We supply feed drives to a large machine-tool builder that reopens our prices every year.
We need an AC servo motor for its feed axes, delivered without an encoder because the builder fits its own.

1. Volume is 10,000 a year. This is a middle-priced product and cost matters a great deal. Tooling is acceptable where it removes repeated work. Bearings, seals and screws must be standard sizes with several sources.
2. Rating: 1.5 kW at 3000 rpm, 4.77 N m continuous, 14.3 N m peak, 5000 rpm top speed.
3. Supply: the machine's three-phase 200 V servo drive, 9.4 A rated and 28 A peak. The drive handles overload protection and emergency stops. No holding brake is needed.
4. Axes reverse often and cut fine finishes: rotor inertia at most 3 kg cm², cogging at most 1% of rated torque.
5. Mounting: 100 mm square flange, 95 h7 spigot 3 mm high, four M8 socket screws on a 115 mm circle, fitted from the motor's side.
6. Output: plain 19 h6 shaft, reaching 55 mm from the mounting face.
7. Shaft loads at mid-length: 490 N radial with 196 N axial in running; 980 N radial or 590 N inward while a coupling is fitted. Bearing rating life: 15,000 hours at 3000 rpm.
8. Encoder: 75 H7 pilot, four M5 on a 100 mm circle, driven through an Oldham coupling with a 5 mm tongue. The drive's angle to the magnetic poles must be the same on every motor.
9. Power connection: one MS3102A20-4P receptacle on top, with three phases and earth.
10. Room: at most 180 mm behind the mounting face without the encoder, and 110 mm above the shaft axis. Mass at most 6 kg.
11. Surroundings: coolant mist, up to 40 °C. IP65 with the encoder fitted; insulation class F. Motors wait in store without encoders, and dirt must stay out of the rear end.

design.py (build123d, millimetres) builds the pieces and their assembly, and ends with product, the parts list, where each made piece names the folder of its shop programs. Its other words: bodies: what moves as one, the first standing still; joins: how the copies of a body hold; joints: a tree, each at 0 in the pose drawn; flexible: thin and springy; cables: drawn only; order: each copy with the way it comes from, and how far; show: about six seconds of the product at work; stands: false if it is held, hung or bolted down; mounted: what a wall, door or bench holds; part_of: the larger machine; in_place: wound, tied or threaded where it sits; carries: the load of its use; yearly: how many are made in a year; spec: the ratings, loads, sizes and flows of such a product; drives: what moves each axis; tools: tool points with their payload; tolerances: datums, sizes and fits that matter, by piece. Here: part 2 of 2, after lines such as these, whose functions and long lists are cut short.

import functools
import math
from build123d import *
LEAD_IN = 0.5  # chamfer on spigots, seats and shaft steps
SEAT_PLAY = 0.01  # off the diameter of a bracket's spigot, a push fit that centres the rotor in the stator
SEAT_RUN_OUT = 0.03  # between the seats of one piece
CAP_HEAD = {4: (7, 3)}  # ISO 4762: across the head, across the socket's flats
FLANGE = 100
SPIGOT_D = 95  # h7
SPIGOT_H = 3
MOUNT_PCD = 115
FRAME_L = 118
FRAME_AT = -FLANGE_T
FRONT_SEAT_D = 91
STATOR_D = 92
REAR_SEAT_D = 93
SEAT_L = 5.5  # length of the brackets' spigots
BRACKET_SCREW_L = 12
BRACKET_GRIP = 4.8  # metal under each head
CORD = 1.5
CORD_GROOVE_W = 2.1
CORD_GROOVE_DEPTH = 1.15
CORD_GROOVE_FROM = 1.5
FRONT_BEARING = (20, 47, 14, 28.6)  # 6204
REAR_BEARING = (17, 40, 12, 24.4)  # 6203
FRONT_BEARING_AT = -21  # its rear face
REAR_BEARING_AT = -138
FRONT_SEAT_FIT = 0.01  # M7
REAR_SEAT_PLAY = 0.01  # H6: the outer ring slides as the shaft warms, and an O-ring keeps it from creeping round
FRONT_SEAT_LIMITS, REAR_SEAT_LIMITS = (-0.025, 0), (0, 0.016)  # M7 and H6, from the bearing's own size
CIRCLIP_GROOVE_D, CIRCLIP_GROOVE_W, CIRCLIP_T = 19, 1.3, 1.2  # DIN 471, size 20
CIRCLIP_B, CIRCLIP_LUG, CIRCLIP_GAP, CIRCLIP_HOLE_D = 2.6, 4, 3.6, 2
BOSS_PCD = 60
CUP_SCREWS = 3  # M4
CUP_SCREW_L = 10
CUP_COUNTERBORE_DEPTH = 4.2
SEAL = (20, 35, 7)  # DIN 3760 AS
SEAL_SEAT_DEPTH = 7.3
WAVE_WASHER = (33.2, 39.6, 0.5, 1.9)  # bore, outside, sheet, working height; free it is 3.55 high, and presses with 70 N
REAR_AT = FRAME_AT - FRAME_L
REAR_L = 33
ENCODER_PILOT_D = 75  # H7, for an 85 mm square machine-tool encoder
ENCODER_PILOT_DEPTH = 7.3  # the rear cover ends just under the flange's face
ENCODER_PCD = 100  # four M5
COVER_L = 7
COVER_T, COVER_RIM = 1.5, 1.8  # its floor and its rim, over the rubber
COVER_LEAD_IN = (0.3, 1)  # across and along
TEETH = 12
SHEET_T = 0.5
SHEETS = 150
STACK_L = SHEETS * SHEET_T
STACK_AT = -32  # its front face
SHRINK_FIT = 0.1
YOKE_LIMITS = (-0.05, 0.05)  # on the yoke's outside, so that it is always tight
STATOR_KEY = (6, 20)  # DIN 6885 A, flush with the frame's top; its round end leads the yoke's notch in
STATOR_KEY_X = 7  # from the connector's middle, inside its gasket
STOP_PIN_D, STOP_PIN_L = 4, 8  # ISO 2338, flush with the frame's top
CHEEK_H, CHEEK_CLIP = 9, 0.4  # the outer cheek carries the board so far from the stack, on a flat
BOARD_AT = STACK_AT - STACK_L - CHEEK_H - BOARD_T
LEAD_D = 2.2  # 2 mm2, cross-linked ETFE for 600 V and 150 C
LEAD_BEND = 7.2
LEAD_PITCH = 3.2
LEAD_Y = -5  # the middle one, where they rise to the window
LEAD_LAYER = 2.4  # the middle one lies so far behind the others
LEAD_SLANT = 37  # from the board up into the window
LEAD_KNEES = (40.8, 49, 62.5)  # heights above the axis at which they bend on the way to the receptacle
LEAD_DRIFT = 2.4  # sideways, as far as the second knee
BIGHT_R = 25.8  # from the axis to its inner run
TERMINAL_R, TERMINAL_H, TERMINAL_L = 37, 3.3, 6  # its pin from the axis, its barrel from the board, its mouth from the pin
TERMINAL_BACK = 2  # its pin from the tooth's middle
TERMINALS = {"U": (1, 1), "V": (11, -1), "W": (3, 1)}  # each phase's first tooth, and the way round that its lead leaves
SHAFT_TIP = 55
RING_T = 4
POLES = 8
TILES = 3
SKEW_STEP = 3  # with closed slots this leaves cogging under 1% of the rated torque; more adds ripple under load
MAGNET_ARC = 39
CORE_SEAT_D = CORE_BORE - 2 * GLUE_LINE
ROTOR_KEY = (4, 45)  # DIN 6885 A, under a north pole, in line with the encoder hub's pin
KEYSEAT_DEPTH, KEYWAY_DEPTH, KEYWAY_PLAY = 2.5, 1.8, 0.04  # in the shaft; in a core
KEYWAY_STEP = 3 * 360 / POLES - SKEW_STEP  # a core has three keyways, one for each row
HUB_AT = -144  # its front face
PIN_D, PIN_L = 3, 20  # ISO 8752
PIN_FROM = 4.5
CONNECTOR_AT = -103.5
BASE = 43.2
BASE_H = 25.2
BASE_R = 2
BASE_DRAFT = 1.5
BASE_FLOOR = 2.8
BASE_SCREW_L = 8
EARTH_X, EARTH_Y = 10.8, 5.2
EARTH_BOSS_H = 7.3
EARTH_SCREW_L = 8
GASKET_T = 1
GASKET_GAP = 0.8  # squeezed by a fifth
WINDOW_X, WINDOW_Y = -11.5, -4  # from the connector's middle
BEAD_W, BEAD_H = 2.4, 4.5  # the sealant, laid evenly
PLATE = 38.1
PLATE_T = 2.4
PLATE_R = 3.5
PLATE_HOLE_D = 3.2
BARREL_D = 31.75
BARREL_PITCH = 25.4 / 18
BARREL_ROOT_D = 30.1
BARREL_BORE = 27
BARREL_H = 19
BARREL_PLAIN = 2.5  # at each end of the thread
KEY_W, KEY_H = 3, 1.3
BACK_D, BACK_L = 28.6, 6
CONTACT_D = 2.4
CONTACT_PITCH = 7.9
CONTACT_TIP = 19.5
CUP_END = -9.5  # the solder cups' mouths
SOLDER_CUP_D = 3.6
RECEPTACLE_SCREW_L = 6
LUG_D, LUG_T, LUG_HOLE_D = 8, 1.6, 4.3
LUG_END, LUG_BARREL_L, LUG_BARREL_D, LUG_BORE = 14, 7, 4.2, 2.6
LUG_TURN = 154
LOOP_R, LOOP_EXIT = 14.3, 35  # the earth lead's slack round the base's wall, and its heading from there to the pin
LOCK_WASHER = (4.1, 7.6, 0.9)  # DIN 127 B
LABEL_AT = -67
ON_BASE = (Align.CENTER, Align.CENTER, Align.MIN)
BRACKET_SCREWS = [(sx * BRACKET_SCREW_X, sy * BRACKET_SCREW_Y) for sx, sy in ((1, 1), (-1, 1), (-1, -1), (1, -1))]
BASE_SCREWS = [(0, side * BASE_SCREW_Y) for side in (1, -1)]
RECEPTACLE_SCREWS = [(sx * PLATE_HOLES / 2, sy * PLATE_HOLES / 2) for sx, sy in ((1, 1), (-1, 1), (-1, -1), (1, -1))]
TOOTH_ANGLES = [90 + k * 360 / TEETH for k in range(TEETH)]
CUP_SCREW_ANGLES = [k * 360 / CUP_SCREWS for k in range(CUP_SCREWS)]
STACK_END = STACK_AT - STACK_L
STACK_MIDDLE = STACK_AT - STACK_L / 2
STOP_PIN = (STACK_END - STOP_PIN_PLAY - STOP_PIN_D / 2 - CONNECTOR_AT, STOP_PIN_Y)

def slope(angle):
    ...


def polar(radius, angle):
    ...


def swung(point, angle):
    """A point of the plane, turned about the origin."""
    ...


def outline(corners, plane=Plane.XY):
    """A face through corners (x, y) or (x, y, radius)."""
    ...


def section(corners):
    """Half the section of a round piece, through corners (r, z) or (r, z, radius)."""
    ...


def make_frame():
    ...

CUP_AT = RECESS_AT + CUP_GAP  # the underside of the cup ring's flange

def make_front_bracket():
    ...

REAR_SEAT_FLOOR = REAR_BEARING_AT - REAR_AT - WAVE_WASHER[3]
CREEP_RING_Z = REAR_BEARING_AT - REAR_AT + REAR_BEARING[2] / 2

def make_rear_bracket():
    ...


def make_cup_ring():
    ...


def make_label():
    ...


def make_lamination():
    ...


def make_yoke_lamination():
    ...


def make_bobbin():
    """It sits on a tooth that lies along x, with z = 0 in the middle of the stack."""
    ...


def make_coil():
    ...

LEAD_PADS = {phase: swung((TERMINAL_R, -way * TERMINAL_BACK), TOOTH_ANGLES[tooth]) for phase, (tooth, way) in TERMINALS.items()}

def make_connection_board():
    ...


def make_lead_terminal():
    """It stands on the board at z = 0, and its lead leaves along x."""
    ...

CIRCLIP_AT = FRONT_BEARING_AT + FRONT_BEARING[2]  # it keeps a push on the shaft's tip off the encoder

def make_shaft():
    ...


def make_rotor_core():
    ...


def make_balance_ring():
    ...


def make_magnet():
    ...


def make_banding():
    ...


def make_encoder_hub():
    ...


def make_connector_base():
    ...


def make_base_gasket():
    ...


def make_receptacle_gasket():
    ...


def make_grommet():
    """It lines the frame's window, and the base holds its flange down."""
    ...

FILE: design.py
def make_sealant():
    with BuildPart() as bead:
        with BuildSketch():
            RectangleRounded(BASE + 2 * BEAD_W, BASE + 2 * BEAD_W, BASE_R + BEAD_W)
        extrude(amount=BEAD_H, taper=12)
        fillet(bead.faces().sort_by(Axis.Z)[-1].edges(), 1.6)
        with BuildSketch(Plane.XY.offset(GASKET_GAP)) as foot:
            RectangleRounded(BASE, BASE, BASE_R)
        extrude(amount=BEAD_H, taper=BASE_DRAFT, mode=Mode.SUBTRACT)
        extrude(foot.sketch, amount=-GASKET_GAP, mode=Mode.SUBTRACT)
    return bead.part


def make_receptacle_shell():
    top, root, crest = PLATE_T + BARREL_H, BARREL_ROOT_D / 2, BARREL_D / 2
    turns = int((BARREL_H - 2 * BARREL_PLAIN) / BARREL_PITCH + 0.5)
    start, flank = PLATE_T + BARREL_PLAIN, (crest - root) * slope(30) + BARREL_PITCH / 16
    ridges = [(r, start + (k + 0.5) * BARREL_PITCH + dz) for k in range(turns) for r, dz in ((root, -flank), (crest, -BARREL_PITCH / 16), (crest, BARREL_PITCH / 16), (root, flank))]
    with BuildPart() as shell:
        with BuildSketch():
            RectangleRounded(PLATE, PLATE, PLATE_R)
            with Locations(*RECEPTACLE_SCREWS):
                Circle(PLATE_HOLE_D / 2, mode=Mode.SUBTRACT)
        extrude(amount=PLATE_T)
        revolve(section([(0, -BACK_L), (BACK_D / 2, -BACK_L), (BACK_D / 2, 1), (root, 1), *ridges, (root, top - LEAD_IN), (root - LEAD_IN, top), (0, top)]), Axis.Z)
        Hole(BARREL_BORE / 2)
        with Locations((0, -BARREL_BORE / 2, PLATE_T)):  # polarising key
            Box(KEY_W, 2 * KEY_H, BARREL_H - 1, align=ON_BASE)
    return shell.part


def make_receptacle_insert():
    with BuildPart() as insert:
        with BuildSketch(Plane.XY.offset(-BACK_L)):
            Circle(BARREL_BORE / 2)
            with GridLocations(CONTACT_PITCH, CONTACT_PITCH, 2, 2):
                Circle(CONTACT_D / 2, mode=Mode.SUBTRACT)
        extrude(amount=BACK_L + PLATE_T)
    return insert.part


def make_receptacle_pin():
    r, cup, bore = CONTACT_D / 2, SOLDER_CUP_D / 2, LEAD_D / 2 + 0.05
    with BuildPart() as pin:
        revolve(section([(0, -BACK_L - 0.5), (bore, -BACK_L - 0.5), (bore, CUP_END), (cup, CUP_END), (cup, -BACK_L), (r, -BACK_L), (r, CONTACT_TIP, r - 0.1), (0, CONTACT_TIP)]), Axis.Z)
    return pin.part


def make_earth_lug():
    with BuildPart() as lug:
        with BuildSketch():
            Circle(LUG_D / 2)
            Rectangle(LUG_END - LUG_BARREL_L + 1, LUG_BARREL_D - 1, align=(Align.MIN, Align.CENTER))
            Circle(LUG_HOLE_D / 2, mode=Mode.SUBTRACT)
        extrude(amount=LUG_T)
        with BuildSketch(Plane.YZ.offset(LUG_END)), Locations((0, LUG_BARREL_D / 2 + 0.1)):
            Circle(LUG_BARREL_D / 2)
            Circle(LUG_BORE / 2, mode=Mode.SUBTRACT)
        extrude(amount=-LUG_BARREL_L)
    return lug.part


# ---------------------------------------------------------------- standard parts


def ball_track(bore, outside, width, shoulder):
    """The radius at which a bearing's balls run, and the balls' own."""
    pitch = (bore + outside) / 4
    return pitch, pitch - shoulder / 2 + 0.09 * (outside - bore) / 2


def make_inner_ring(bore, outside, width, shoulder):
    pitch, ball = ball_track(bore, outside, width, shoulder)
    with BuildPart() as ring:
        Cylinder(shoulder / 2, width, align=ON_BASE)
        Hole(bore / 2)
        chamfer(ring.edges().filter_by(GeomType.CIRCLE).sort_by(SortBy.RADIUS)[:2], 0.6)
        with Locations((0, 0, width / 2)):
            Torus(pitch, ball + 0.02, mode=Mode.SUBTRACT)
    return ring.part


def make_outer_ring(bore, outside, width, shoulder):
    pitch, ball = ball_track(bore, outside, width, shoulder)
    race, lip, edge = 2 * pitch - shoulder / 2, shoulder / 2 + 0.1, outside / 2
    half = [(race, 1.5), (lip, 1.5), (lip, 0.5), (race + 0.5, 0.5), (race + 0.5, 0), (edge - 0.6, 0), (edge, 0.6)]
    with BuildPart() as ring:
        revolve(section(half + [(r, width - z) for r, z in reversed(half)]), Axis.Z)
        with Locations((0, 0, width / 2)):
            Torus(pitch, ball)
    return ring.part


def make_oil_seal():
    """Its air side lies on z = 0."""
    r, h, w = SEAL[0] / 2, (SEAL[1] - SEAL[0]) / 2, SEAL[2]
    case = [(0.93, 0), (1, 0.1), (1, 0.9), (0.93, 1), (0.76, 1), (0.72, 0.95), (0.72, 0.28)]
    lips = [(0.3, 0.28), (0.25, 0.42), (0.3, 0.56), (0.3, 0.76), (0.36, 0.8), (0.36, 0.88), (0.3, 0.95), (0.23, 0.95), (0, 0.72), (0.205, 0.28), (0.21, 0.18), (0, 0.1), (0, 0.04), (0.22, 0)]
    with BuildPart() as seal:
        with BuildSketch(Plane.XZ):
            add(outline([(r + a * h, b * w) for a, b in case] + [(r + a * w, b * w) for a, b in lips]))
            with Locations((r + 0.34 * w, 0.66 * w)):
                Circle(0.07 * w)  # garter spring
        revolve(axis=Axis.Z)
    return seal.part


def make_rear_cover():
    """As it sits in its bore, with its open rim on z = 0."""
    r, (across, along) = ENCODER_PILOT_D / 2, COVER_LEAD_IN
    outside = [(0, -COVER_L), (r - LEAD_IN, -COVER_L), (r, LEAD_IN - COVER_L), (r, -along), (r - across, 0)]
    inside = [(r - COVER_RIM, 0), (r - COVER_RIM, COVER_T - COVER_L, 1), (0, COVER_T - COVER_L)]
    with BuildPart() as cover:
        revolve(section(outside + inside), Axis.Z)
    return cover.part


def make_wave_washer():
    bore, outside, sheet, height = WAVE_WASHER
    wave = (height - sheet) / 2
    rims = [Edge.make_spline([(*polar(d / 2, a), wave + polar(wave, 3 * a)[0]) for a in range(0, 360, 10)], periodic=True) for d in (bore, outside)]
    with BuildPart() as washer:
        extrude(Face.make_surface_from_curves(*rims), amount=sheet, dir=(0, 0, 1))
    return washer.part


def make_o_ring(outside, cord=CORD):
    with BuildPart() as ring:
        Torus((outside - cord) / 2, cord / 2)
    return ring.part


def make_washer(bore, outside, thickness):
    with BuildPart() as washer:
        Cylinder(outside / 2, thickness, align=ON_BASE)
        Hole(bore / 2)
    return washer.part


def make_circlip():
    """As it sits in its groove."""
    inner, across = CIRCLIP_GROOVE_D / 2, (CIRCLIP_GAP + CIRCLIP_LUG) / 2
    down = math.sqrt((inner + CIRCLIP_LUG - CIRCLIP_HOLE_D) ** 2 - across**2)
    with BuildPart() as clip:
        with BuildSketch() as flat:
            with Locations((0, 0.2 * CIRCLIP_B)):
                Circle(inner + 0.8 * CIRCLIP_B)  # it thins toward its lugs
            with Locations((-across, -0.6 * inner), (across, -0.6 * inner)):
                Rectangle(CIRCLIP_LUG, inner + CIRCLIP_LUG, align=(Align.CENTER, Align.MAX))
            Circle(inner + CIRCLIP_LUG, mode=Mode.INTERSECT)
            Circle(inner, mode=Mode.SUBTRACT)
            Rectangle(CIRCLIP_GAP, inner + 2 * CIRCLIP_LUG, align=(Align.CENTER, Align.MAX), mode=Mode.SUBTRACT)
            fillet(flat.vertices(), 0.4)
            with Locations((-across, -down), (across, -down)):
                Circle(CIRCLIP_HOLE_D / 2, mode=Mode.SUBTRACT)
        extrude(amount=CIRCLIP_T)
    return clip.part


def make_stop_pin():
    with BuildPart() as pin:
        Cylinder(STOP_PIN_D / 2, STOP_PIN_L, align=ON_BASE)
        chamfer(pin.edges().filter_by(GeomType.CIRCLE), 0.4)
    return pin.part


def make_key(side, length):
    """DIN 6885 A."""
    with BuildPart() as key:
        with BuildSketch():
            SlotOverall(length, side)
        extrude(amount=side)
        chamfer([*key.edges().group_by(Axis.Z)[0], *key.edges().group_by(Axis.Z)[-1]], 0.25)
    return key.part


def make_spring_pin():
    with BuildPart() as pin:
        Cylinder(PIN_D / 2, PIN_L)
        chamfer(pin.edges().filter_by(GeomType.CIRCLE), 0.3)
        Hole(PIN_D / 2 - 0.6)
        with Locations((PIN_D / 2, 0)):
            Box(PIN_D, 0.36, PIN_L, mode=Mode.SUBTRACT)
    return pin.part


def make_lock_washer():
    """Pressed flat under its screw."""
    _, outside, thickness = LOCK_WASHER
    with BuildPart() as washer:
        add(make_washer(*LOCK_WASHER))
        with Locations((outside / 2, 0)):
            Box(outside, 0.3, 4 * thickness, mode=Mode.SUBTRACT)
    return washer.part


def make_cap_screw(d, length):
    """ISO 4762."""
    (head_d, key), tip = CAP_HEAD[d], 0.12 * d
    with BuildPart() as screw:
        revolve(section([(0, -length), (d / 2 - tip, -length), (d / 2, tip - length), (d / 2, 0), (head_d / 2, 0), (head_d / 2, 0.9 * d), (0.45 * head_d, d), (0, d)]), Axis.Z)
        with BuildSketch(Plane.XY.offset(d)):
            RegularPolygon(key / 2, 6, major_radius=False)
        extrude(amount=-0.55 * d, mode=Mode.SUBTRACT)
    return screw.part


def make_pan_screw(d, length, head_d, head_h):
    """ISO 7045, with a cross recess."""
    tip = 0.12 * d
    with BuildPart() as screw:
        revolve(section([(0, -length), (d / 2 - tip, -length), (d / 2, tip - length), (d / 2, 0), (head_d / 2, 0), (head_d / 2, head_h, 0.6 * head_h), (0, head_h)]), Axis.Z)
        for plane in (Plane.XZ, Plane.YZ):
            wing = outline([(-d / 2, head_h), (-0.15 * d, 0.3 * head_h), (0.15 * d, 0.3 * head_h), (d / 2, head_h)], plane)
            extrude(wing, amount=0.11 * d, both=True, mode=Mode.SUBTRACT)
    return screw.part


# ---------------------------------------------------------------- places

AXIS_Z = FLANGE / 2
BASE_Z = FLANGE + GASKET_GAP
RECEPTACLE_Z = BASE_Z + BASE_H
SQUEEZE = (GASKET_T - GASKET_GAP) / 2
PINS = {name: (x * CONTACT_PITCH / 2, y * CONTACT_PITCH / 2) for name, x, y in (("A", -1, -1), ("B", -1, 1), ("C", 1, 1), ("D", 1, -1))}
FLIP = Location((0, 0, 0), (180, 0, 0))
ROWS = {step: STACK_MIDDLE - step * STACK_L / TILES for step in (-1, 0, 1)}  # the stations of the rows of magnets, front to rear


def on_axis(station, turn=0, at=(0, 0)):
    """A place in the motor's section at that station, turned about its own axis along the shaft."""
    return Location(Plane.YZ.shift_origin((0, 0, AXIS_Z))) * Location((*at, station), (0, 0, turn))


def on_top(height, at=(0, 0), turn=0):
    """An upright place at that height, measured from the connector's middle."""
    return Location((CONNECTOR_AT + at[0], at[1], height), (0, 0, turn))


def in_section(station, point):
    return on_axis(station, at=point).position


def bight(station, tooth, way, rise, layer):
    """A lead's points and headings behind the board: on from its terminal, round a U-turn, back along the inner run, and up at rise."""
    def bend(centre, radius, angle, sense, depth):
        return in_section(station - depth, centre) + Vector(0, *polar(radius, angle)), Vector(0, *polar(1, angle + sense * 90))

    own, reach = TOOTH_ANGLES[tooth] % 360, BIGHT_R + LEAD_BEND
    far = own + way * math.degrees(math.acos((TERMINAL_R - LEAD_BEND) / reach))
    near = math.degrees(math.acos((rise - way * LEAD_BEND) / reach))
    crimp = [(in_section(station, swung((TERMINAL_R, way * (along - TERMINAL_BACK)), own)), Vector(0, *polar(way, own + 90))) for along in (TERMINAL_L / 2, TERMINAL_L)]
    turn = [bend(polar(reach, far), LEAD_BEND, own + (far + way * 180 - own) * k / 4, way, 0) for k in range(5)]
    back = [bend((0, 0), BIGHT_R, (far + near) / 2, -way, layer)]
    out = [bend(polar(reach, near), LEAD_BEND, near + 180 + (270 + way * 90 - near - 180) * k / 2, way, layer) for k in range(3)]
    return crimp + turn + back + out


def rounded(corners):
    """The points and headings at both ends of each bend of a lead that runs from corner to corner."""
    way = []
    for before, corner, after in zip(corners, corners[1:], corners[2:]):
        coming, going = (corner - before).normalized(), (after - corner).normalized()
        reach = LEAD_BEND * slope(coming.get_angle(going) / 2)
        way += [(corner - coming * reach, coming), (corner + going * reach, going)]
    return way


def phase_lead(phase, place, pin, finish):
    """From its terminal through a bight of slack, and on a slant through the grommet to a solder cup; place is -1, 0 or 1 across the window."""
    station, rise, layer = BOARD_AT - TERMINAL_H, LEAD_Y + place * LEAD_PITCH, 0 if place else LEAD_LAYER
    low, middle, high = LEAD_KNEES
    way = bight(station, *TERMINALS[phase], rise, layer)
    cup, up = on_top(RECEPTACLE_Z + CUP_END, PINS[pin]).position, Vector(0, 0, 1)
    knees = [
        in_section(station - layer, (rise, low - layer / slope(LEAD_SLANT))),
        in_section(station + (middle - low) * slope(LEAD_SLANT), (rise + LEAD_DRIFT, middle)),
        in_section(cup.X, (cup.Y, high)),
    ]
    way += [*rounded([way[-1][0], *knees, cup]), (cup + up * 2.5, up)]
    return {"d": LEAD_D, "finish": finish, "through": [["housing", list(point), list(heading)] for point, heading in way]}


def earth_lead():
    """From the lug round the base's wall to pin D: slack enough to stand the receptacle aside while the screws inside are driven."""
    bend, up, seat = LEAD_BEND, Vector(0, 0, 1), BASE_Z + EARTH_BOSS_H + LUG_BARREL_D / 2 + 0.1
    along, leaving = Vector(polar(1, LUG_TURN)), Vector(polar(1, LOOP_EXIT))
    mouth_of_lug = on_top(seat, (EARTH_X, EARTH_Y)).position + along * LUG_END
    cup = on_top(RECEPTACLE_Z + CUP_END, PINS["D"]).position
    loop = [(on_top(seat, polar(LOOP_R, a)).position, Vector(polar(1, a + 90))) for a in (138, 197)]
    way = [(mouth_of_lug - along * 3, along), (mouth_of_lug, along), *loop, (cup - (leaving + up) * bend, leaving), (cup, up), (cup + up * 2.5, up)]
    return {"d": LEAD_D, "finish": "green plastic", "through": [["housing", list(point), list(heading)] for point, heading in way]}


def true_seat(d, z, size):
    """A round face that is held to its band, and true to the other seats of its piece."""
    return {"at": [d / 2, 0, z], "size": size, "position": SEAT_RUN_OUT}


def spigot_lands(seat_d, face, way):
    """A bracket's spigot on both sides of its O-ring."""
    return [true_seat(seat_d - SEAT_PLAY, face + way * along, "js6") for along in (CORD_GROOVE_FROM / 2, SEAT_L - 2 * LEAD_IN)]


def bearing_seat(bearing, off, z, limits):
    """It is drawn so far off the bearing's own size."""
    return true_seat(bearing[1] + off, z, [round(limit - off, 3) for limit in limits])


def copies(name, count, first=1):
    return [f"{name}-{k}" for k in range(first, first + count)]


if __name__ == "__main__":
    lamination, yoke_lamination, bobbin, coil = make_lamination(), make_yoke_lamination(), make_bobbin(), make_coil()
    core, magnet, balance_ring = make_rotor_core(), make_magnet(), make_balance_ring()
    terminal, contact = make_lead_terminal(), make_receptacle_pin()
    bracket_screw, cup_screw = make_cap_screw(4, BRACKET_SCREW_L), make_cap_screw(4, CUP_SCREW_L)
    base_screw, receptacle_screw = make_cap_screw(4, BASE_SCREW_L), make_pan_screw(3, RECEPTACLE_SCREW_L, 5.6, 2.4)
    cord_middle = CORD_GROOVE_FROM + CORD_GROOVE_W / 2
    earth_seat = BASE_Z + EARTH_BOSS_H
    assembly = Compound(children=[
        on_axis(FRAME_AT) * make_frame(),  # Frame-1
        on_axis(0) * make_front_bracket(),  # Front bracket-1
        on_axis(REAR_AT) * make_rear_bracket(),  # Rear bracket-1
        *[on_axis(FRAME_AT + BRACKET_GRIP, at=at) * bracket_screw for at in BRACKET_SCREWS],  # Bracket screw
        *[on_axis(REAR_AT - BRACKET_GRIP, at=at) * FLIP * bracket_screw for at in BRACKET_SCREWS],  # Bracket screw
        on_axis(FRAME_AT - cord_middle) * make_o_ring(FRONT_SEAT_D),  # Front O-ring-1
        on_axis(REAR_AT + cord_middle) * make_o_ring(REAR_SEAT_D),  # Rear O-ring-1
        Location((LABEL_AT, -FLANGE / 2, AXIS_Z), (90, 0, 0)) * make_label(),  # Label-1
        on_axis(CUP_AT) * make_cup_ring(),  # Cup ring-1
        on_axis(CUP_AT - CORD_GROOVE_DEPTH / 2) * make_o_ring(FRONT_BEARING[1] + 2 * CORD),  # Cup O-ring-1
        *[on_axis(SPIGOT_H - CUP_COUNTERBORE_DEPTH, at=polar(BOSS_PCD / 2, a)) * cup_screw for a in CUP_SCREW_ANGLES],  # Cup screw
        on_axis(SPIGOT_H - SEAL_SEAT_DEPTH) * make_oil_seal(),  # Oil seal-1
        on_axis(FRONT_BEARING_AT) * make_outer_ring(*FRONT_BEARING),  # Front bearing outer-1
        on_axis(FRONT_BEARING_AT) * make_inner_ring(*FRONT_BEARING),  # Front bearing inner-1
        on_axis(CIRCLIP_AT) * make_circlip(),  # Circlip-1
        on_axis(REAR_BEARING_AT) * make_outer_ring(*REAR_BEARING),  # Rear bearing outer-1
        on_axis(REAR_BEARING_AT) * make_inner_ring(*REAR_BEARING),  # Rear bearing inner-1
        on_axis(REAR_AT + REAR_SEAT_FLOOR) * make_wave_washer(),  # Wave washer-1
        on_axis(REAR_AT + CREEP_RING_Z) * make_o_ring(REAR_BEARING[1] + 2 * CORD),  # Bearing O-ring-1
        on_axis(REAR_AT - REAR_L + ENCODER_PILOT_DEPTH) * make_rear_cover(),  # Rear cover-1
        *[on_axis(STACK_AT - (k + 1) * SHEET_T) * lamination for k in range(SHEETS)],  # Lamination
        *[on_axis(STACK_AT - (k + 1) * SHEET_T) * yoke_lamination for k in range(SHEETS)],  # Yoke lamination
        on_top(FLANGE - STATOR_KEY[0], (STATOR_KEY_X, 0)) * make_key(*STATOR_KEY),  # Stator key-1
        on_top(FLANGE - STOP_PIN_L, STOP_PIN) * make_stop_pin(),  # Stop pin-1
        *[on_axis(STACK_MIDDLE, a) * bobbin for a in TOOTH_ANGLES],  # Bobbin
        *[on_axis(STACK_AT, a) * coil for a in TOOTH_ANGLES],  # Coil
        on_axis(BOARD_AT) * make_connection_board(),  # Connection board-1
        *[on_axis(BOARD_AT, TOOTH_ANGLES[tooth] + way * 90, LEAD_PADS[phase]) * FLIP * terminal for phase, (tooth, way) in TERMINALS.items()],  # Lead terminal
        on_axis(0) * make_shaft(),  # Shaft-1
        Location((STACK_MIDDLE, 0, AXIS_Z + CORE_SEAT_D / 2 - KEYSEAT_DEPTH)) * make_key(*ROTOR_KEY),  # Rotor key-1
        *[on_axis(station, -step * KEYWAY_STEP) * core for step, station in ROWS.items()],  # Rotor core
        *[on_axis(station) * balance_ring for station in (STACK_AT, STACK_END - RING_T)],  # Balance ring
        *[on_axis(station, pole * 360 / POLES + step * SKEW_STEP - MAGNET_ARC / 2) * magnet for pole in range(POLES) for step, station in ROWS.items()],  # Magnet
        on_axis(STACK_END - RING_T / 2) * make_banding(),  # Banding-1
        on_axis(HUB_AT) * make_encoder_hub(),  # Encoder hub-1
        Location((HUB_AT - PIN_FROM, 0, AXIS_Z)) * make_spring_pin(),  # Hub pin-1
        on_top(FLANGE, (WINDOW_X, WINDOW_Y)) * make_grommet(),  # Grommet-1
        on_top(FLANGE - SQUEEZE) * make_base_gasket(),  # Base gasket-1
        on_top(BASE_Z) * make_connector_base(),  # Connector base-1
        *[on_top(BASE_Z + BASE_FLOOR, at) * base_screw for at in BASE_SCREWS],  # Base screw
        on_top(earth_seat, (EARTH_X, EARTH_Y), LUG_TURN) * make_earth_lug(),  # Earth lug-1
        on_top(earth_seat + LUG_T, (EARTH_X, EARTH_Y)) * make_lock_washer(),  # Lock washer-1
        on_top(earth_seat + LUG_T + LOCK_WASHER[2], (EARTH_X, EARTH_Y)) * make_pan_screw(4, EARTH_SCREW_L, 8, 3.1),  # Earth screw-1
        on_top(RECEPTACLE_Z - GASKET_GAP - SQUEEZE) * make_receptacle_gasket(),  # Receptacle gasket-1
        on_top(RECEPTACLE_Z) * make_receptacle_shell(),  # Receptacle shell-1
        on_top(RECEPTACLE_Z) * make_receptacle_insert(),  # Receptacle insert-1
        *[on_top(RECEPTACLE_Z, at) * contact for at in PINS.values()],  # Receptacle pin
        *[on_top(RECEPTACLE_Z + PLATE_T, at) * receptacle_screw for at in RECEPTACLE_SCREWS],  # Receptacle screw
        on_top(FLANGE) * make_sealant(),  # Sealant bead-1
    ])

FRONT, REAR, UP = [1, 0, 0], [-1, 0, 0], [0, 0, 1]
LAMINATIONS, YOKES = copies("Lamination", SHEETS), copies("Yoke lamination", SHEETS)
BOBBINS, COILS, LEAD_TERMINALS = copies("Bobbin", TEETH), copies("Coil", TEETH), copies("Lead terminal", len(TERMINALS))
CORES, MAGNETS = copies("Rotor core", TILES), copies("Magnet", POLES * TILES)
RECEPTACLE = "receptacle MS3102A20-4P, 4 pins, 23 A, 500 V"

product = {
    "name": "AC servo motor, 1.5 kW, 100 mm flange",
    "yearly": 10000,
    "pieces": {
        "Frame": {"folder": "frame", "material": "aluminium 6063-T6", "finish": "black paint"},
        "Front bracket": {"folder": "front_bracket", "material": "aluminium A380", "finish": "black paint"},
        "Rear bracket": {"folder": "rear_bracket", "material": "aluminium A380", "finish": "black paint"},
        "Connector base": {"folder": "connector_base", "material": "aluminium A380", "finish": "black paint"},
        "Cup ring": {"folder": "cup_ring", "material": "aluminium 6061-T6", "finish": "aluminium"},
        "Label": {"folder": "label", "material": "PET", "finish": "#d5dbe2 plastic"},
        "Lamination": {"folder": "lamination", "material": "electrical steel M400-50A", "finish": "steel"},
        "Yoke lamination": {"folder": "yoke_lamination", "material": "electrical steel M400-50A", "finish": "steel"},
        "Bobbin": {"folder": "bobbin", "material": "PPS-GF40", "finish": "#e4dcc3 plastic"},  # for insulation class F, 155 C
        "Coil": {"folder": "coil", "material": "copper", "finish": "copper", "flexible": True},  # soft enamelled wire until the varnish sets it
        "Connection board": {"folder": "connection_board", "material": "FR4", "finish": "green plastic"},
        "Shaft": {"folder": "shaft", "material": "steel C45", "finish": "bright steel"},
        "Rotor core": {"folder": "rotor_core", "material": "sintered steel", "finish": "steel"},
        "Balance ring": {"folder": "balance_ring", "material": "aluminium 6061-T6", "finish": "aluminium"},
        "Encoder hub": {"folder": "encoder_hub", "material": "sintered steel", "finish": "blackened steel"},
        "Grommet": {"folder": "grommet", "material": "rubber FKM", "finish": "black rubber"},
        "Base gasket": {"folder": "base_gasket", "material": "rubber FKM", "finish": "black rubber"},
        "Receptacle gasket": {"folder": "receptacle_gasket", "material": "rubber FKM", "finish": "black rubber"},
        "Magnet": {"bought": "sintered NdFeB arc magnet N42SH, R22.7 x 3.5 x 25, 39 deg", "material": "neodymium", "finish": "nickel", "grams": 9.3},
        "Banding": {"bought": "glass banding tape with epoxy resin, class H, 0.3 thick as wound", "material": "glass fibre", "finish": "#d8cf9a plastic", "grams": 6},
        # Both bearings are the sealed kind, 2RS C3, greased for heat
        "Front bearing outer": {"bought": "BEARING 6204", "grams": 78},
        "Front bearing inner": {"bought": "BEARING 6204", "grams": 30},
        "Rear bearing outer": {"bought": "BEARING 6203", "grams": 47},
        "Rear bearing inner": {"bought": "BEARING 6203", "grams": 18},
        "Circlip": {"bought": "shaft circlip DIN 471 20 x 1.2, groove 19 x 1.3", "material": "spring steel", "finish": "blackened spring steel", "grams": 1.3, "flexible": True},
        "Wave washer": {"bought": "wave spring washer for bearing 6203, 39.6 x 33.2 x 0.5, 70 N", "material": "spring steel", "finish": "bright steel", "grams": 1.4, "flexible": True},
        "Oil seal": {"bought": "rotary shaft seal 20 x 35 x 7, type AS, fkm", "material": "rubber FKM", "finish": "black rubber", "grams": 10},
        "Rear cover": {"bought": "end cap seal EC 75 x 7, rubber-covered steel, nbr", "material": "rubber NBR", "finish": "black rubber", "grams": 39},
        "Front O-ring": {"bought": "ORING 88x1.5", "material": "rubber FKM"},
        "Rear O-ring": {"bought": "ORING 90x1.5", "material": "rubber FKM"},
        "Cup O-ring": {"bought": "ORING 47x1.5", "material": "rubber FKM"},
        "Bearing O-ring": {"bought": "ORING 40x1.5", "material": "rubber FKM"},
        "Stator key": {"bought": "parallel key DIN6885 A 6 x 6 x 20, steel C45", "material": "steel C45", "finish": "bright steel", "grams": 5.3},
        "Rotor key": {"bought": "parallel key DIN6885 A 4 x 4 x 45, steel C45", "material": "steel C45", "finish": "bright steel", "grams": 5.5},
        "Stop pin": {"bought": "ISO2338 4x8"},
        "Lead terminal": {"bought": "crimp terminal for circuit boards, angled, 2.5 mm2, 30 A", "material": "copper, tinned", "finish": "tin", "grams": 0.5},
        "Hub pin": {"bought": "slotted spring pin ISO 8752 3 x 20, heavy duty, 6.32 kN", "material": "spring steel", "finish": "oiled spring steel", "grams": 0.7, "flexible": True},
        # Every screw but the earth screw, which has its lock washer, is set with medium thread locker
        "Bracket screw": {"bought": "ISO4762 M4x12", "finish": "blackened steel"},
        "Cup screw": {"bought": "ISO4762 M4x10", "finish": "blackened steel"},
        "Base screw": {"bought": "ISO4762 M4x8"},
        "Earth screw": {"bought": "ISO7045 M4x8"},
        "Lock washer": {"bought": "spring lock washer M4, DIN 127 B, 4.1 x 7.6 x 0.9", "material": "zinc steel", "finish": "zinc steel", "grams": 0.2},
        "Earth lug": {"bought": "bare ring terminal 2.5 mm2, M4", "material": "copper, tinned", "finish": "tin", "grams": 1.2},

        "Receptacle shell": {"bought": RECEPTACLE, "material": "aluminium", "finish": "#2c312c paint", "grams": 18},
        "Receptacle insert": {"bought": RECEPTACLE, "material": "diallyl phthalate", "finish": "black plastic", "grams": 8},
        "Receptacle pin": {"bought": RECEPTACLE, "material": "brass", "finish": "silver", "grams": 1.2},
        "Receptacle screw": {"bought": "ISO7045 M3x6", "finish": "blackened steel"},
        "Sealant bead": {"bought": "silicone sealant, black, laid as a bead", "material": "rubber", "finish": "black plastic", "grams": 2},
    },
    "bodies": {
        "housing": ["Frame-1"],
        "rotor": ["Shaft-1", "Rotor key-1", *CORES, *copies("Balance ring", 2), *MAGNETS, "Banding-1", "Front bearing inner-1", "Circlip-1", "Rear bearing inner-1", "Encoder hub-1", "Hub pin-1"],
    },
    "joins": [
        *[[a, b, "glue"] for stack in (LAMINATIONS, YOKES) for a, b in zip(stack, stack[1:])],  # the sheets' own bonding varnish, baked under pressure
        *[[star, yoke, "press"] for star, yoke in zip(LAMINATIONS, YOKES)],  # the yoke goes on warm, and the frame then closes it on the teeth
        *[[yoke, "Frame-1", "press"] for yoke in YOKES],  # the frame is shrunk on at 150 C over retaining compound that bears 180 C
        ["Stator key-1", "Frame-1", "press"],
        ["Stop pin-1", "Frame-1", "press"],
        ["Front bearing outer-1", "Front bracket-1", "press"],
        *[[bobbin, LAMINATIONS[SHEETS // 2], "glue"] for bobbin in BOBBINS],  # the impregnating varnish holds bobbins and coils all over
        *[[piece, "Connection board-1", "solder"] for piece in (*COILS, *LEAD_TERMINALS)],
        ["Rotor key-1", "Shaft-1", "press"],
        *[[core, "Shaft-1", "glue"] for core in CORES],
        *[[magnet, CORES[k % TILES], "glue"] for k, magnet in enumerate(MAGNETS)],
        *[["Banding-1", piece, "glue"] for piece in ("Magnet-2", *copies("Balance ring", 2))],  # wound on wet, it bonds to every magnet
        *[[piece, "Shaft-1", "press"] for piece in (*copies("Balance ring", 2), "Front bearing inner-1", "Rear bearing inner-1")],
        ["Circlip-1", "Shaft-1", "snap"],
        ["Hub pin-1", "Shaft-1", "press"],
        ["Hub pin-1", "Encoder hub-1", "press"],
        ["Oil seal-1", "Cup ring-1", "press"],
        ["Rear cover-1", "Rear bracket-1", "press"],
        ["Sealant bead-1", "Connector base-1", "glue"],
        ["Label-1", "Frame-1", "glue"],
    ],
    "joints": [{"name": "shaft", "type": "hinge", "on": "housing", "moves": "rotor", "at": [0, 0, AXIS_Z], "axis": FRONT}],
    # With the magnets at 100 C the rated torque takes 8.3 A and the peak 27 A; the back voltage is then 171 V at 5000 rpm.
    "drives": [{"joint": "shaft", "by": ["Coil-1", "Magnet-2"], "rated": 4.77, "peak": 14.3, "speed": 30000, "brake": False}],
    "tools": [{"on": "Shaft-1", "at": [SHAFT_TIP / 2, 0, AXIS_Z], "payload_kg": 50}],
    # One supply: three phases from the machine's PWM servo drive, 200 V, 9.4 A rated and 28 A peak: U, V and W on pins A, B and C,
    # which turn the shaft anticlockwise as seen from its tip. Each pin has a 2 mm2 lead to its terminal on the board, which puts four
    # coils in series and joins the phases in a star. Pin D is earth and has its own lead, lug and screw, on bare metal.
    # There is no brake, fan or sensor, and the separate encoder brings its own cable. The fuses, the overload guard and the
    # emergency stop are the drive's, in the machine's cabinet.
    "cables": [
        phase_lead("U", -1, "A", "red plastic"),
        phase_lead("V", 1, "B", "white plastic"),
        phase_lead("W", 0, "C", "black plastic"),
        earth_lead(),
    ],
    "order": [
        *[{"group": name, "steps": [{"put": stack[:1]}, *[{"put": [sheet], "from": REAR, "travel": 5} for sheet in stack[1:]]]} for name, stack in (("star", LAMINATIONS), ("yoke", YOKES))],
        *[{"group": f"winding {k}", "steps": [{"put": [bobbin]}, {"put": [coil], "in_place": "wound"}]} for k, (bobbin, coil) in enumerate(zip(BOBBINS, COILS))],
        # The terminals, with their leads crimped in, are soldered while both sides of the board lie open
        {"group": "board", "steps": [{"put": ["Connection board-1"]}, {"put": LEAD_TERMINALS, "from": REAR, "travel": 10}]},
        {"group": "stator", "steps": [
            {"put": ["@star"]},
            *[{"put": [f"@winding {k}"], "from": [0, *polar(1, angle)], "travel": 20} for k, angle in enumerate(TOOTH_ANGLES)],
            {"put": ["@yoke"], "from": FRONT, "travel": STACK_L + CHEEK_H + 5},
            {"put": ["@board"], "from": REAR, "travel": 10},
        ]},
        {"group": "front end", "steps": [
            {"put": ["Front bracket-1"]},
            {"put": ["Front bearing inner-1", "Front bearing outer-1"], "from": FRONT, "travel": 30},
            {"put": ["Front O-ring-1"], "from": REAR, "travel": 15},
        ]},
        {"group": "rotor", "steps": [
            {"put": ["Shaft-1"]},
            {"put": ["Rotor key-1"], "from": UP, "travel": 10},
            {"put": ["Balance ring-1"], "from": FRONT, "travel": 95},
            *[{"put": [core], "from": REAR, "travel": 125} for core in CORES],
            {"put": ["Balance ring-2"], "from": REAR, "travel": 55},
            # The tiles go in unmagnetised; the banded rotor is magnetised in a fixture that a pin in the shaft's cross hole clocks
            *[{"put": [magnet], "from": [0, *polar(1, k // TILES * 360 / POLES + (k % TILES - 1) * SKEW_STEP)], "travel": 15} for k, magnet in enumerate(MAGNETS)],
            {"put": ["Banding-1"], "in_place": "wound"},
            {"put": ["Rear bearing inner-1", "Rear bearing outer-1"], "from": REAR, "travel": 35},
            {"put": ["Encoder hub-1"], "from": REAR, "travel": 15},
            {"put": ["Hub pin-1"], "from": UP, "travel": 35},
            {"put": ["@front end"], "from": FRONT, "travel": 85},  # pressed on by the bearing's inner ring, which lies open at the front
            {"put": ["Circlip-1"], "from": FRONT, "travel": 65},
            {"put": ["Cup O-ring-1"], "from": FRONT, "travel": 65},
            {"put": ["Cup ring-1"], "from": FRONT, "travel": 70},
            {"put": copies("Cup screw", CUP_SCREWS), "from": FRONT, "travel": 20},
            {"put": ["Oil seal-1"], "from": FRONT, "travel": 65},
        ]},
        {"group": "rear end", "steps": [
            {"put": ["Rear bracket-1"]},
            {"put": ["Rear O-ring-1"], "from": FRONT, "travel": 10},
            {"put": ["Wave washer-1"], "from": FRONT, "travel": 25},
            {"put": ["Bearing O-ring-1"], "from": FRONT, "travel": 15},
        ]},
        {"put": ["Frame-1"]},
        {"put": ["Stator key-1"], "from": UP, "travel": 15},
        {"put": ["@stator"], "from": REAR, "travel": 115},
        {"put": ["Stop pin-1"], "from": UP, "travel": 15},
        {"put": ["Grommet-1"], "from": UP, "travel": 15},
        {"put": ["Base gasket-1"], "from": UP, "travel": 10},
        {"put": ["Connector base-1"], "from": UP, "travel": 15},
        {"put": copies("Base screw", 2), "from": UP, "travel": 35},
        # The phase leads are led out through grommet and base and soldered to the cups with the receptacle stood aside;
        # as it goes down, their slack is drawn back and laid behind the board from the frame's open rear end
        {"put": ["Earth lug-1"], "from": UP, "travel": 25},
        {"put": ["Lock washer-1"], "from": UP, "travel": 25},
        {"put": ["Earth screw-1"], "from": UP, "travel": 30},
        {"put": ["Receptacle gasket-1"], "from": UP, "travel": 10},
        {"put": ["Receptacle shell-1", "Receptacle insert-1", *copies("Receptacle pin", 4)], "from": UP, "travel": 20},
        {"put": copies("Receptacle screw", 4), "from": UP, "travel": 35},
        {"put": ["@rotor"], "from": FRONT, "travel": 155},
        {"put": copies("Bracket screw", 4), "from": FRONT, "travel": 25},
        {"put": ["@rear end"], "from": REAR, "travel": 40},
        {"put": copies("Bracket screw", 2, 5), "path": [[-BRACKET_SCREW_L - 1, 0, 0], [0, 0, 20]]},
        {"put": copies("Bracket screw", 2, 7), "path": [[-BRACKET_SCREW_L - 1, 0, 0], [0, 0, -20]]},
        {"put": ["Sealant bead-1"], "in_place": "poured"},  # laid from a cartridge
        {"put": ["Rear cover-1"], "from": REAR, "travel": 15},  # after the test run, for which an encoder sits in the pilot
        {"put": ["Label-1"], "from": [0, -1, 0], "travel": 10},
    ],
    "show": [
        {"move": {"shaft": 270}, "seconds": 1},
        {"move": {"shaft": -180}, "seconds": 1.5},
        {"move": {"shaft": 1440}, "seconds": 3.5, "steady": True},
    ],
    # The seats that centre the rotor in the stator and set the shaft square to the flange
    "tolerances": {
        "Frame": {"features": [true_seat(FRONT_SEAT_D, -SEAT_L, "H6"), true_seat(STATOR_D, STACK_MIDDLE - FRAME_AT, "H7"), true_seat(REAR_SEAT_D, SEAT_L - FRAME_L, "H6")]},
        "Yoke lamination": {"features": [{"at": [(STATOR_D + SHRINK_FIT) / 2, 0, SHEET_T / 2], "size": list(YOKE_LIMITS)}]},
        "Front bracket": {"features": [
            *spigot_lands(FRONT_SEAT_D, FRAME_AT, -1),
            bearing_seat(FRONT_BEARING, -FRONT_SEAT_FIT, FRONT_BEARING_AT + FRONT_BEARING[2] / 2, FRONT_SEAT_LIMITS),
            true_seat(SPIGOT_D, SPIGOT_H / 2, "h7"),
        ]},
        "Rear bracket": {"features": [
            *spigot_lands(REAR_SEAT_D, 0, 1),
            *[bearing_seat(REAR_BEARING, REAR_SEAT_PLAY, CREEP_RING_Z + side * CORD_GROOVE_W, REAR_SEAT_LIMITS) for side in (1, -1)],
        ]},
    },
    "carries": [{"on": ["Shaft-1"], "newtons": 490}],
    "stands": False,
    "mounted": ["Front bracket-1"],
    "part_of": "CNC machine tool",
    "spec": {
        "grams": 5100,
        "size": [SHAFT_TIP - REAR_AT + REAR_L, FLANGE, None],
        "volts": 200,
        "watts": 1500,
        "mates": [["Front bracket-1", f"PCD {MOUNT_PCD}"], ["Rear bracket-1", f"PCD {ENCODER_PCD}"]],
        "loads": [  # the peak torque, and what the shaft end may be given while a coupling or pulley is fitted
            {"joint": "shaft", "newton_metres": 14.3},
            {"on": "Shaft-1", "newtons": 590, "way": REAR},
            {"on": "Shaft-1", "newtons": 980, "way": [0, 0, -1], "at": [SHAFT_TIP / 2, 0, AXIS_Z]},
        ],
    },
}
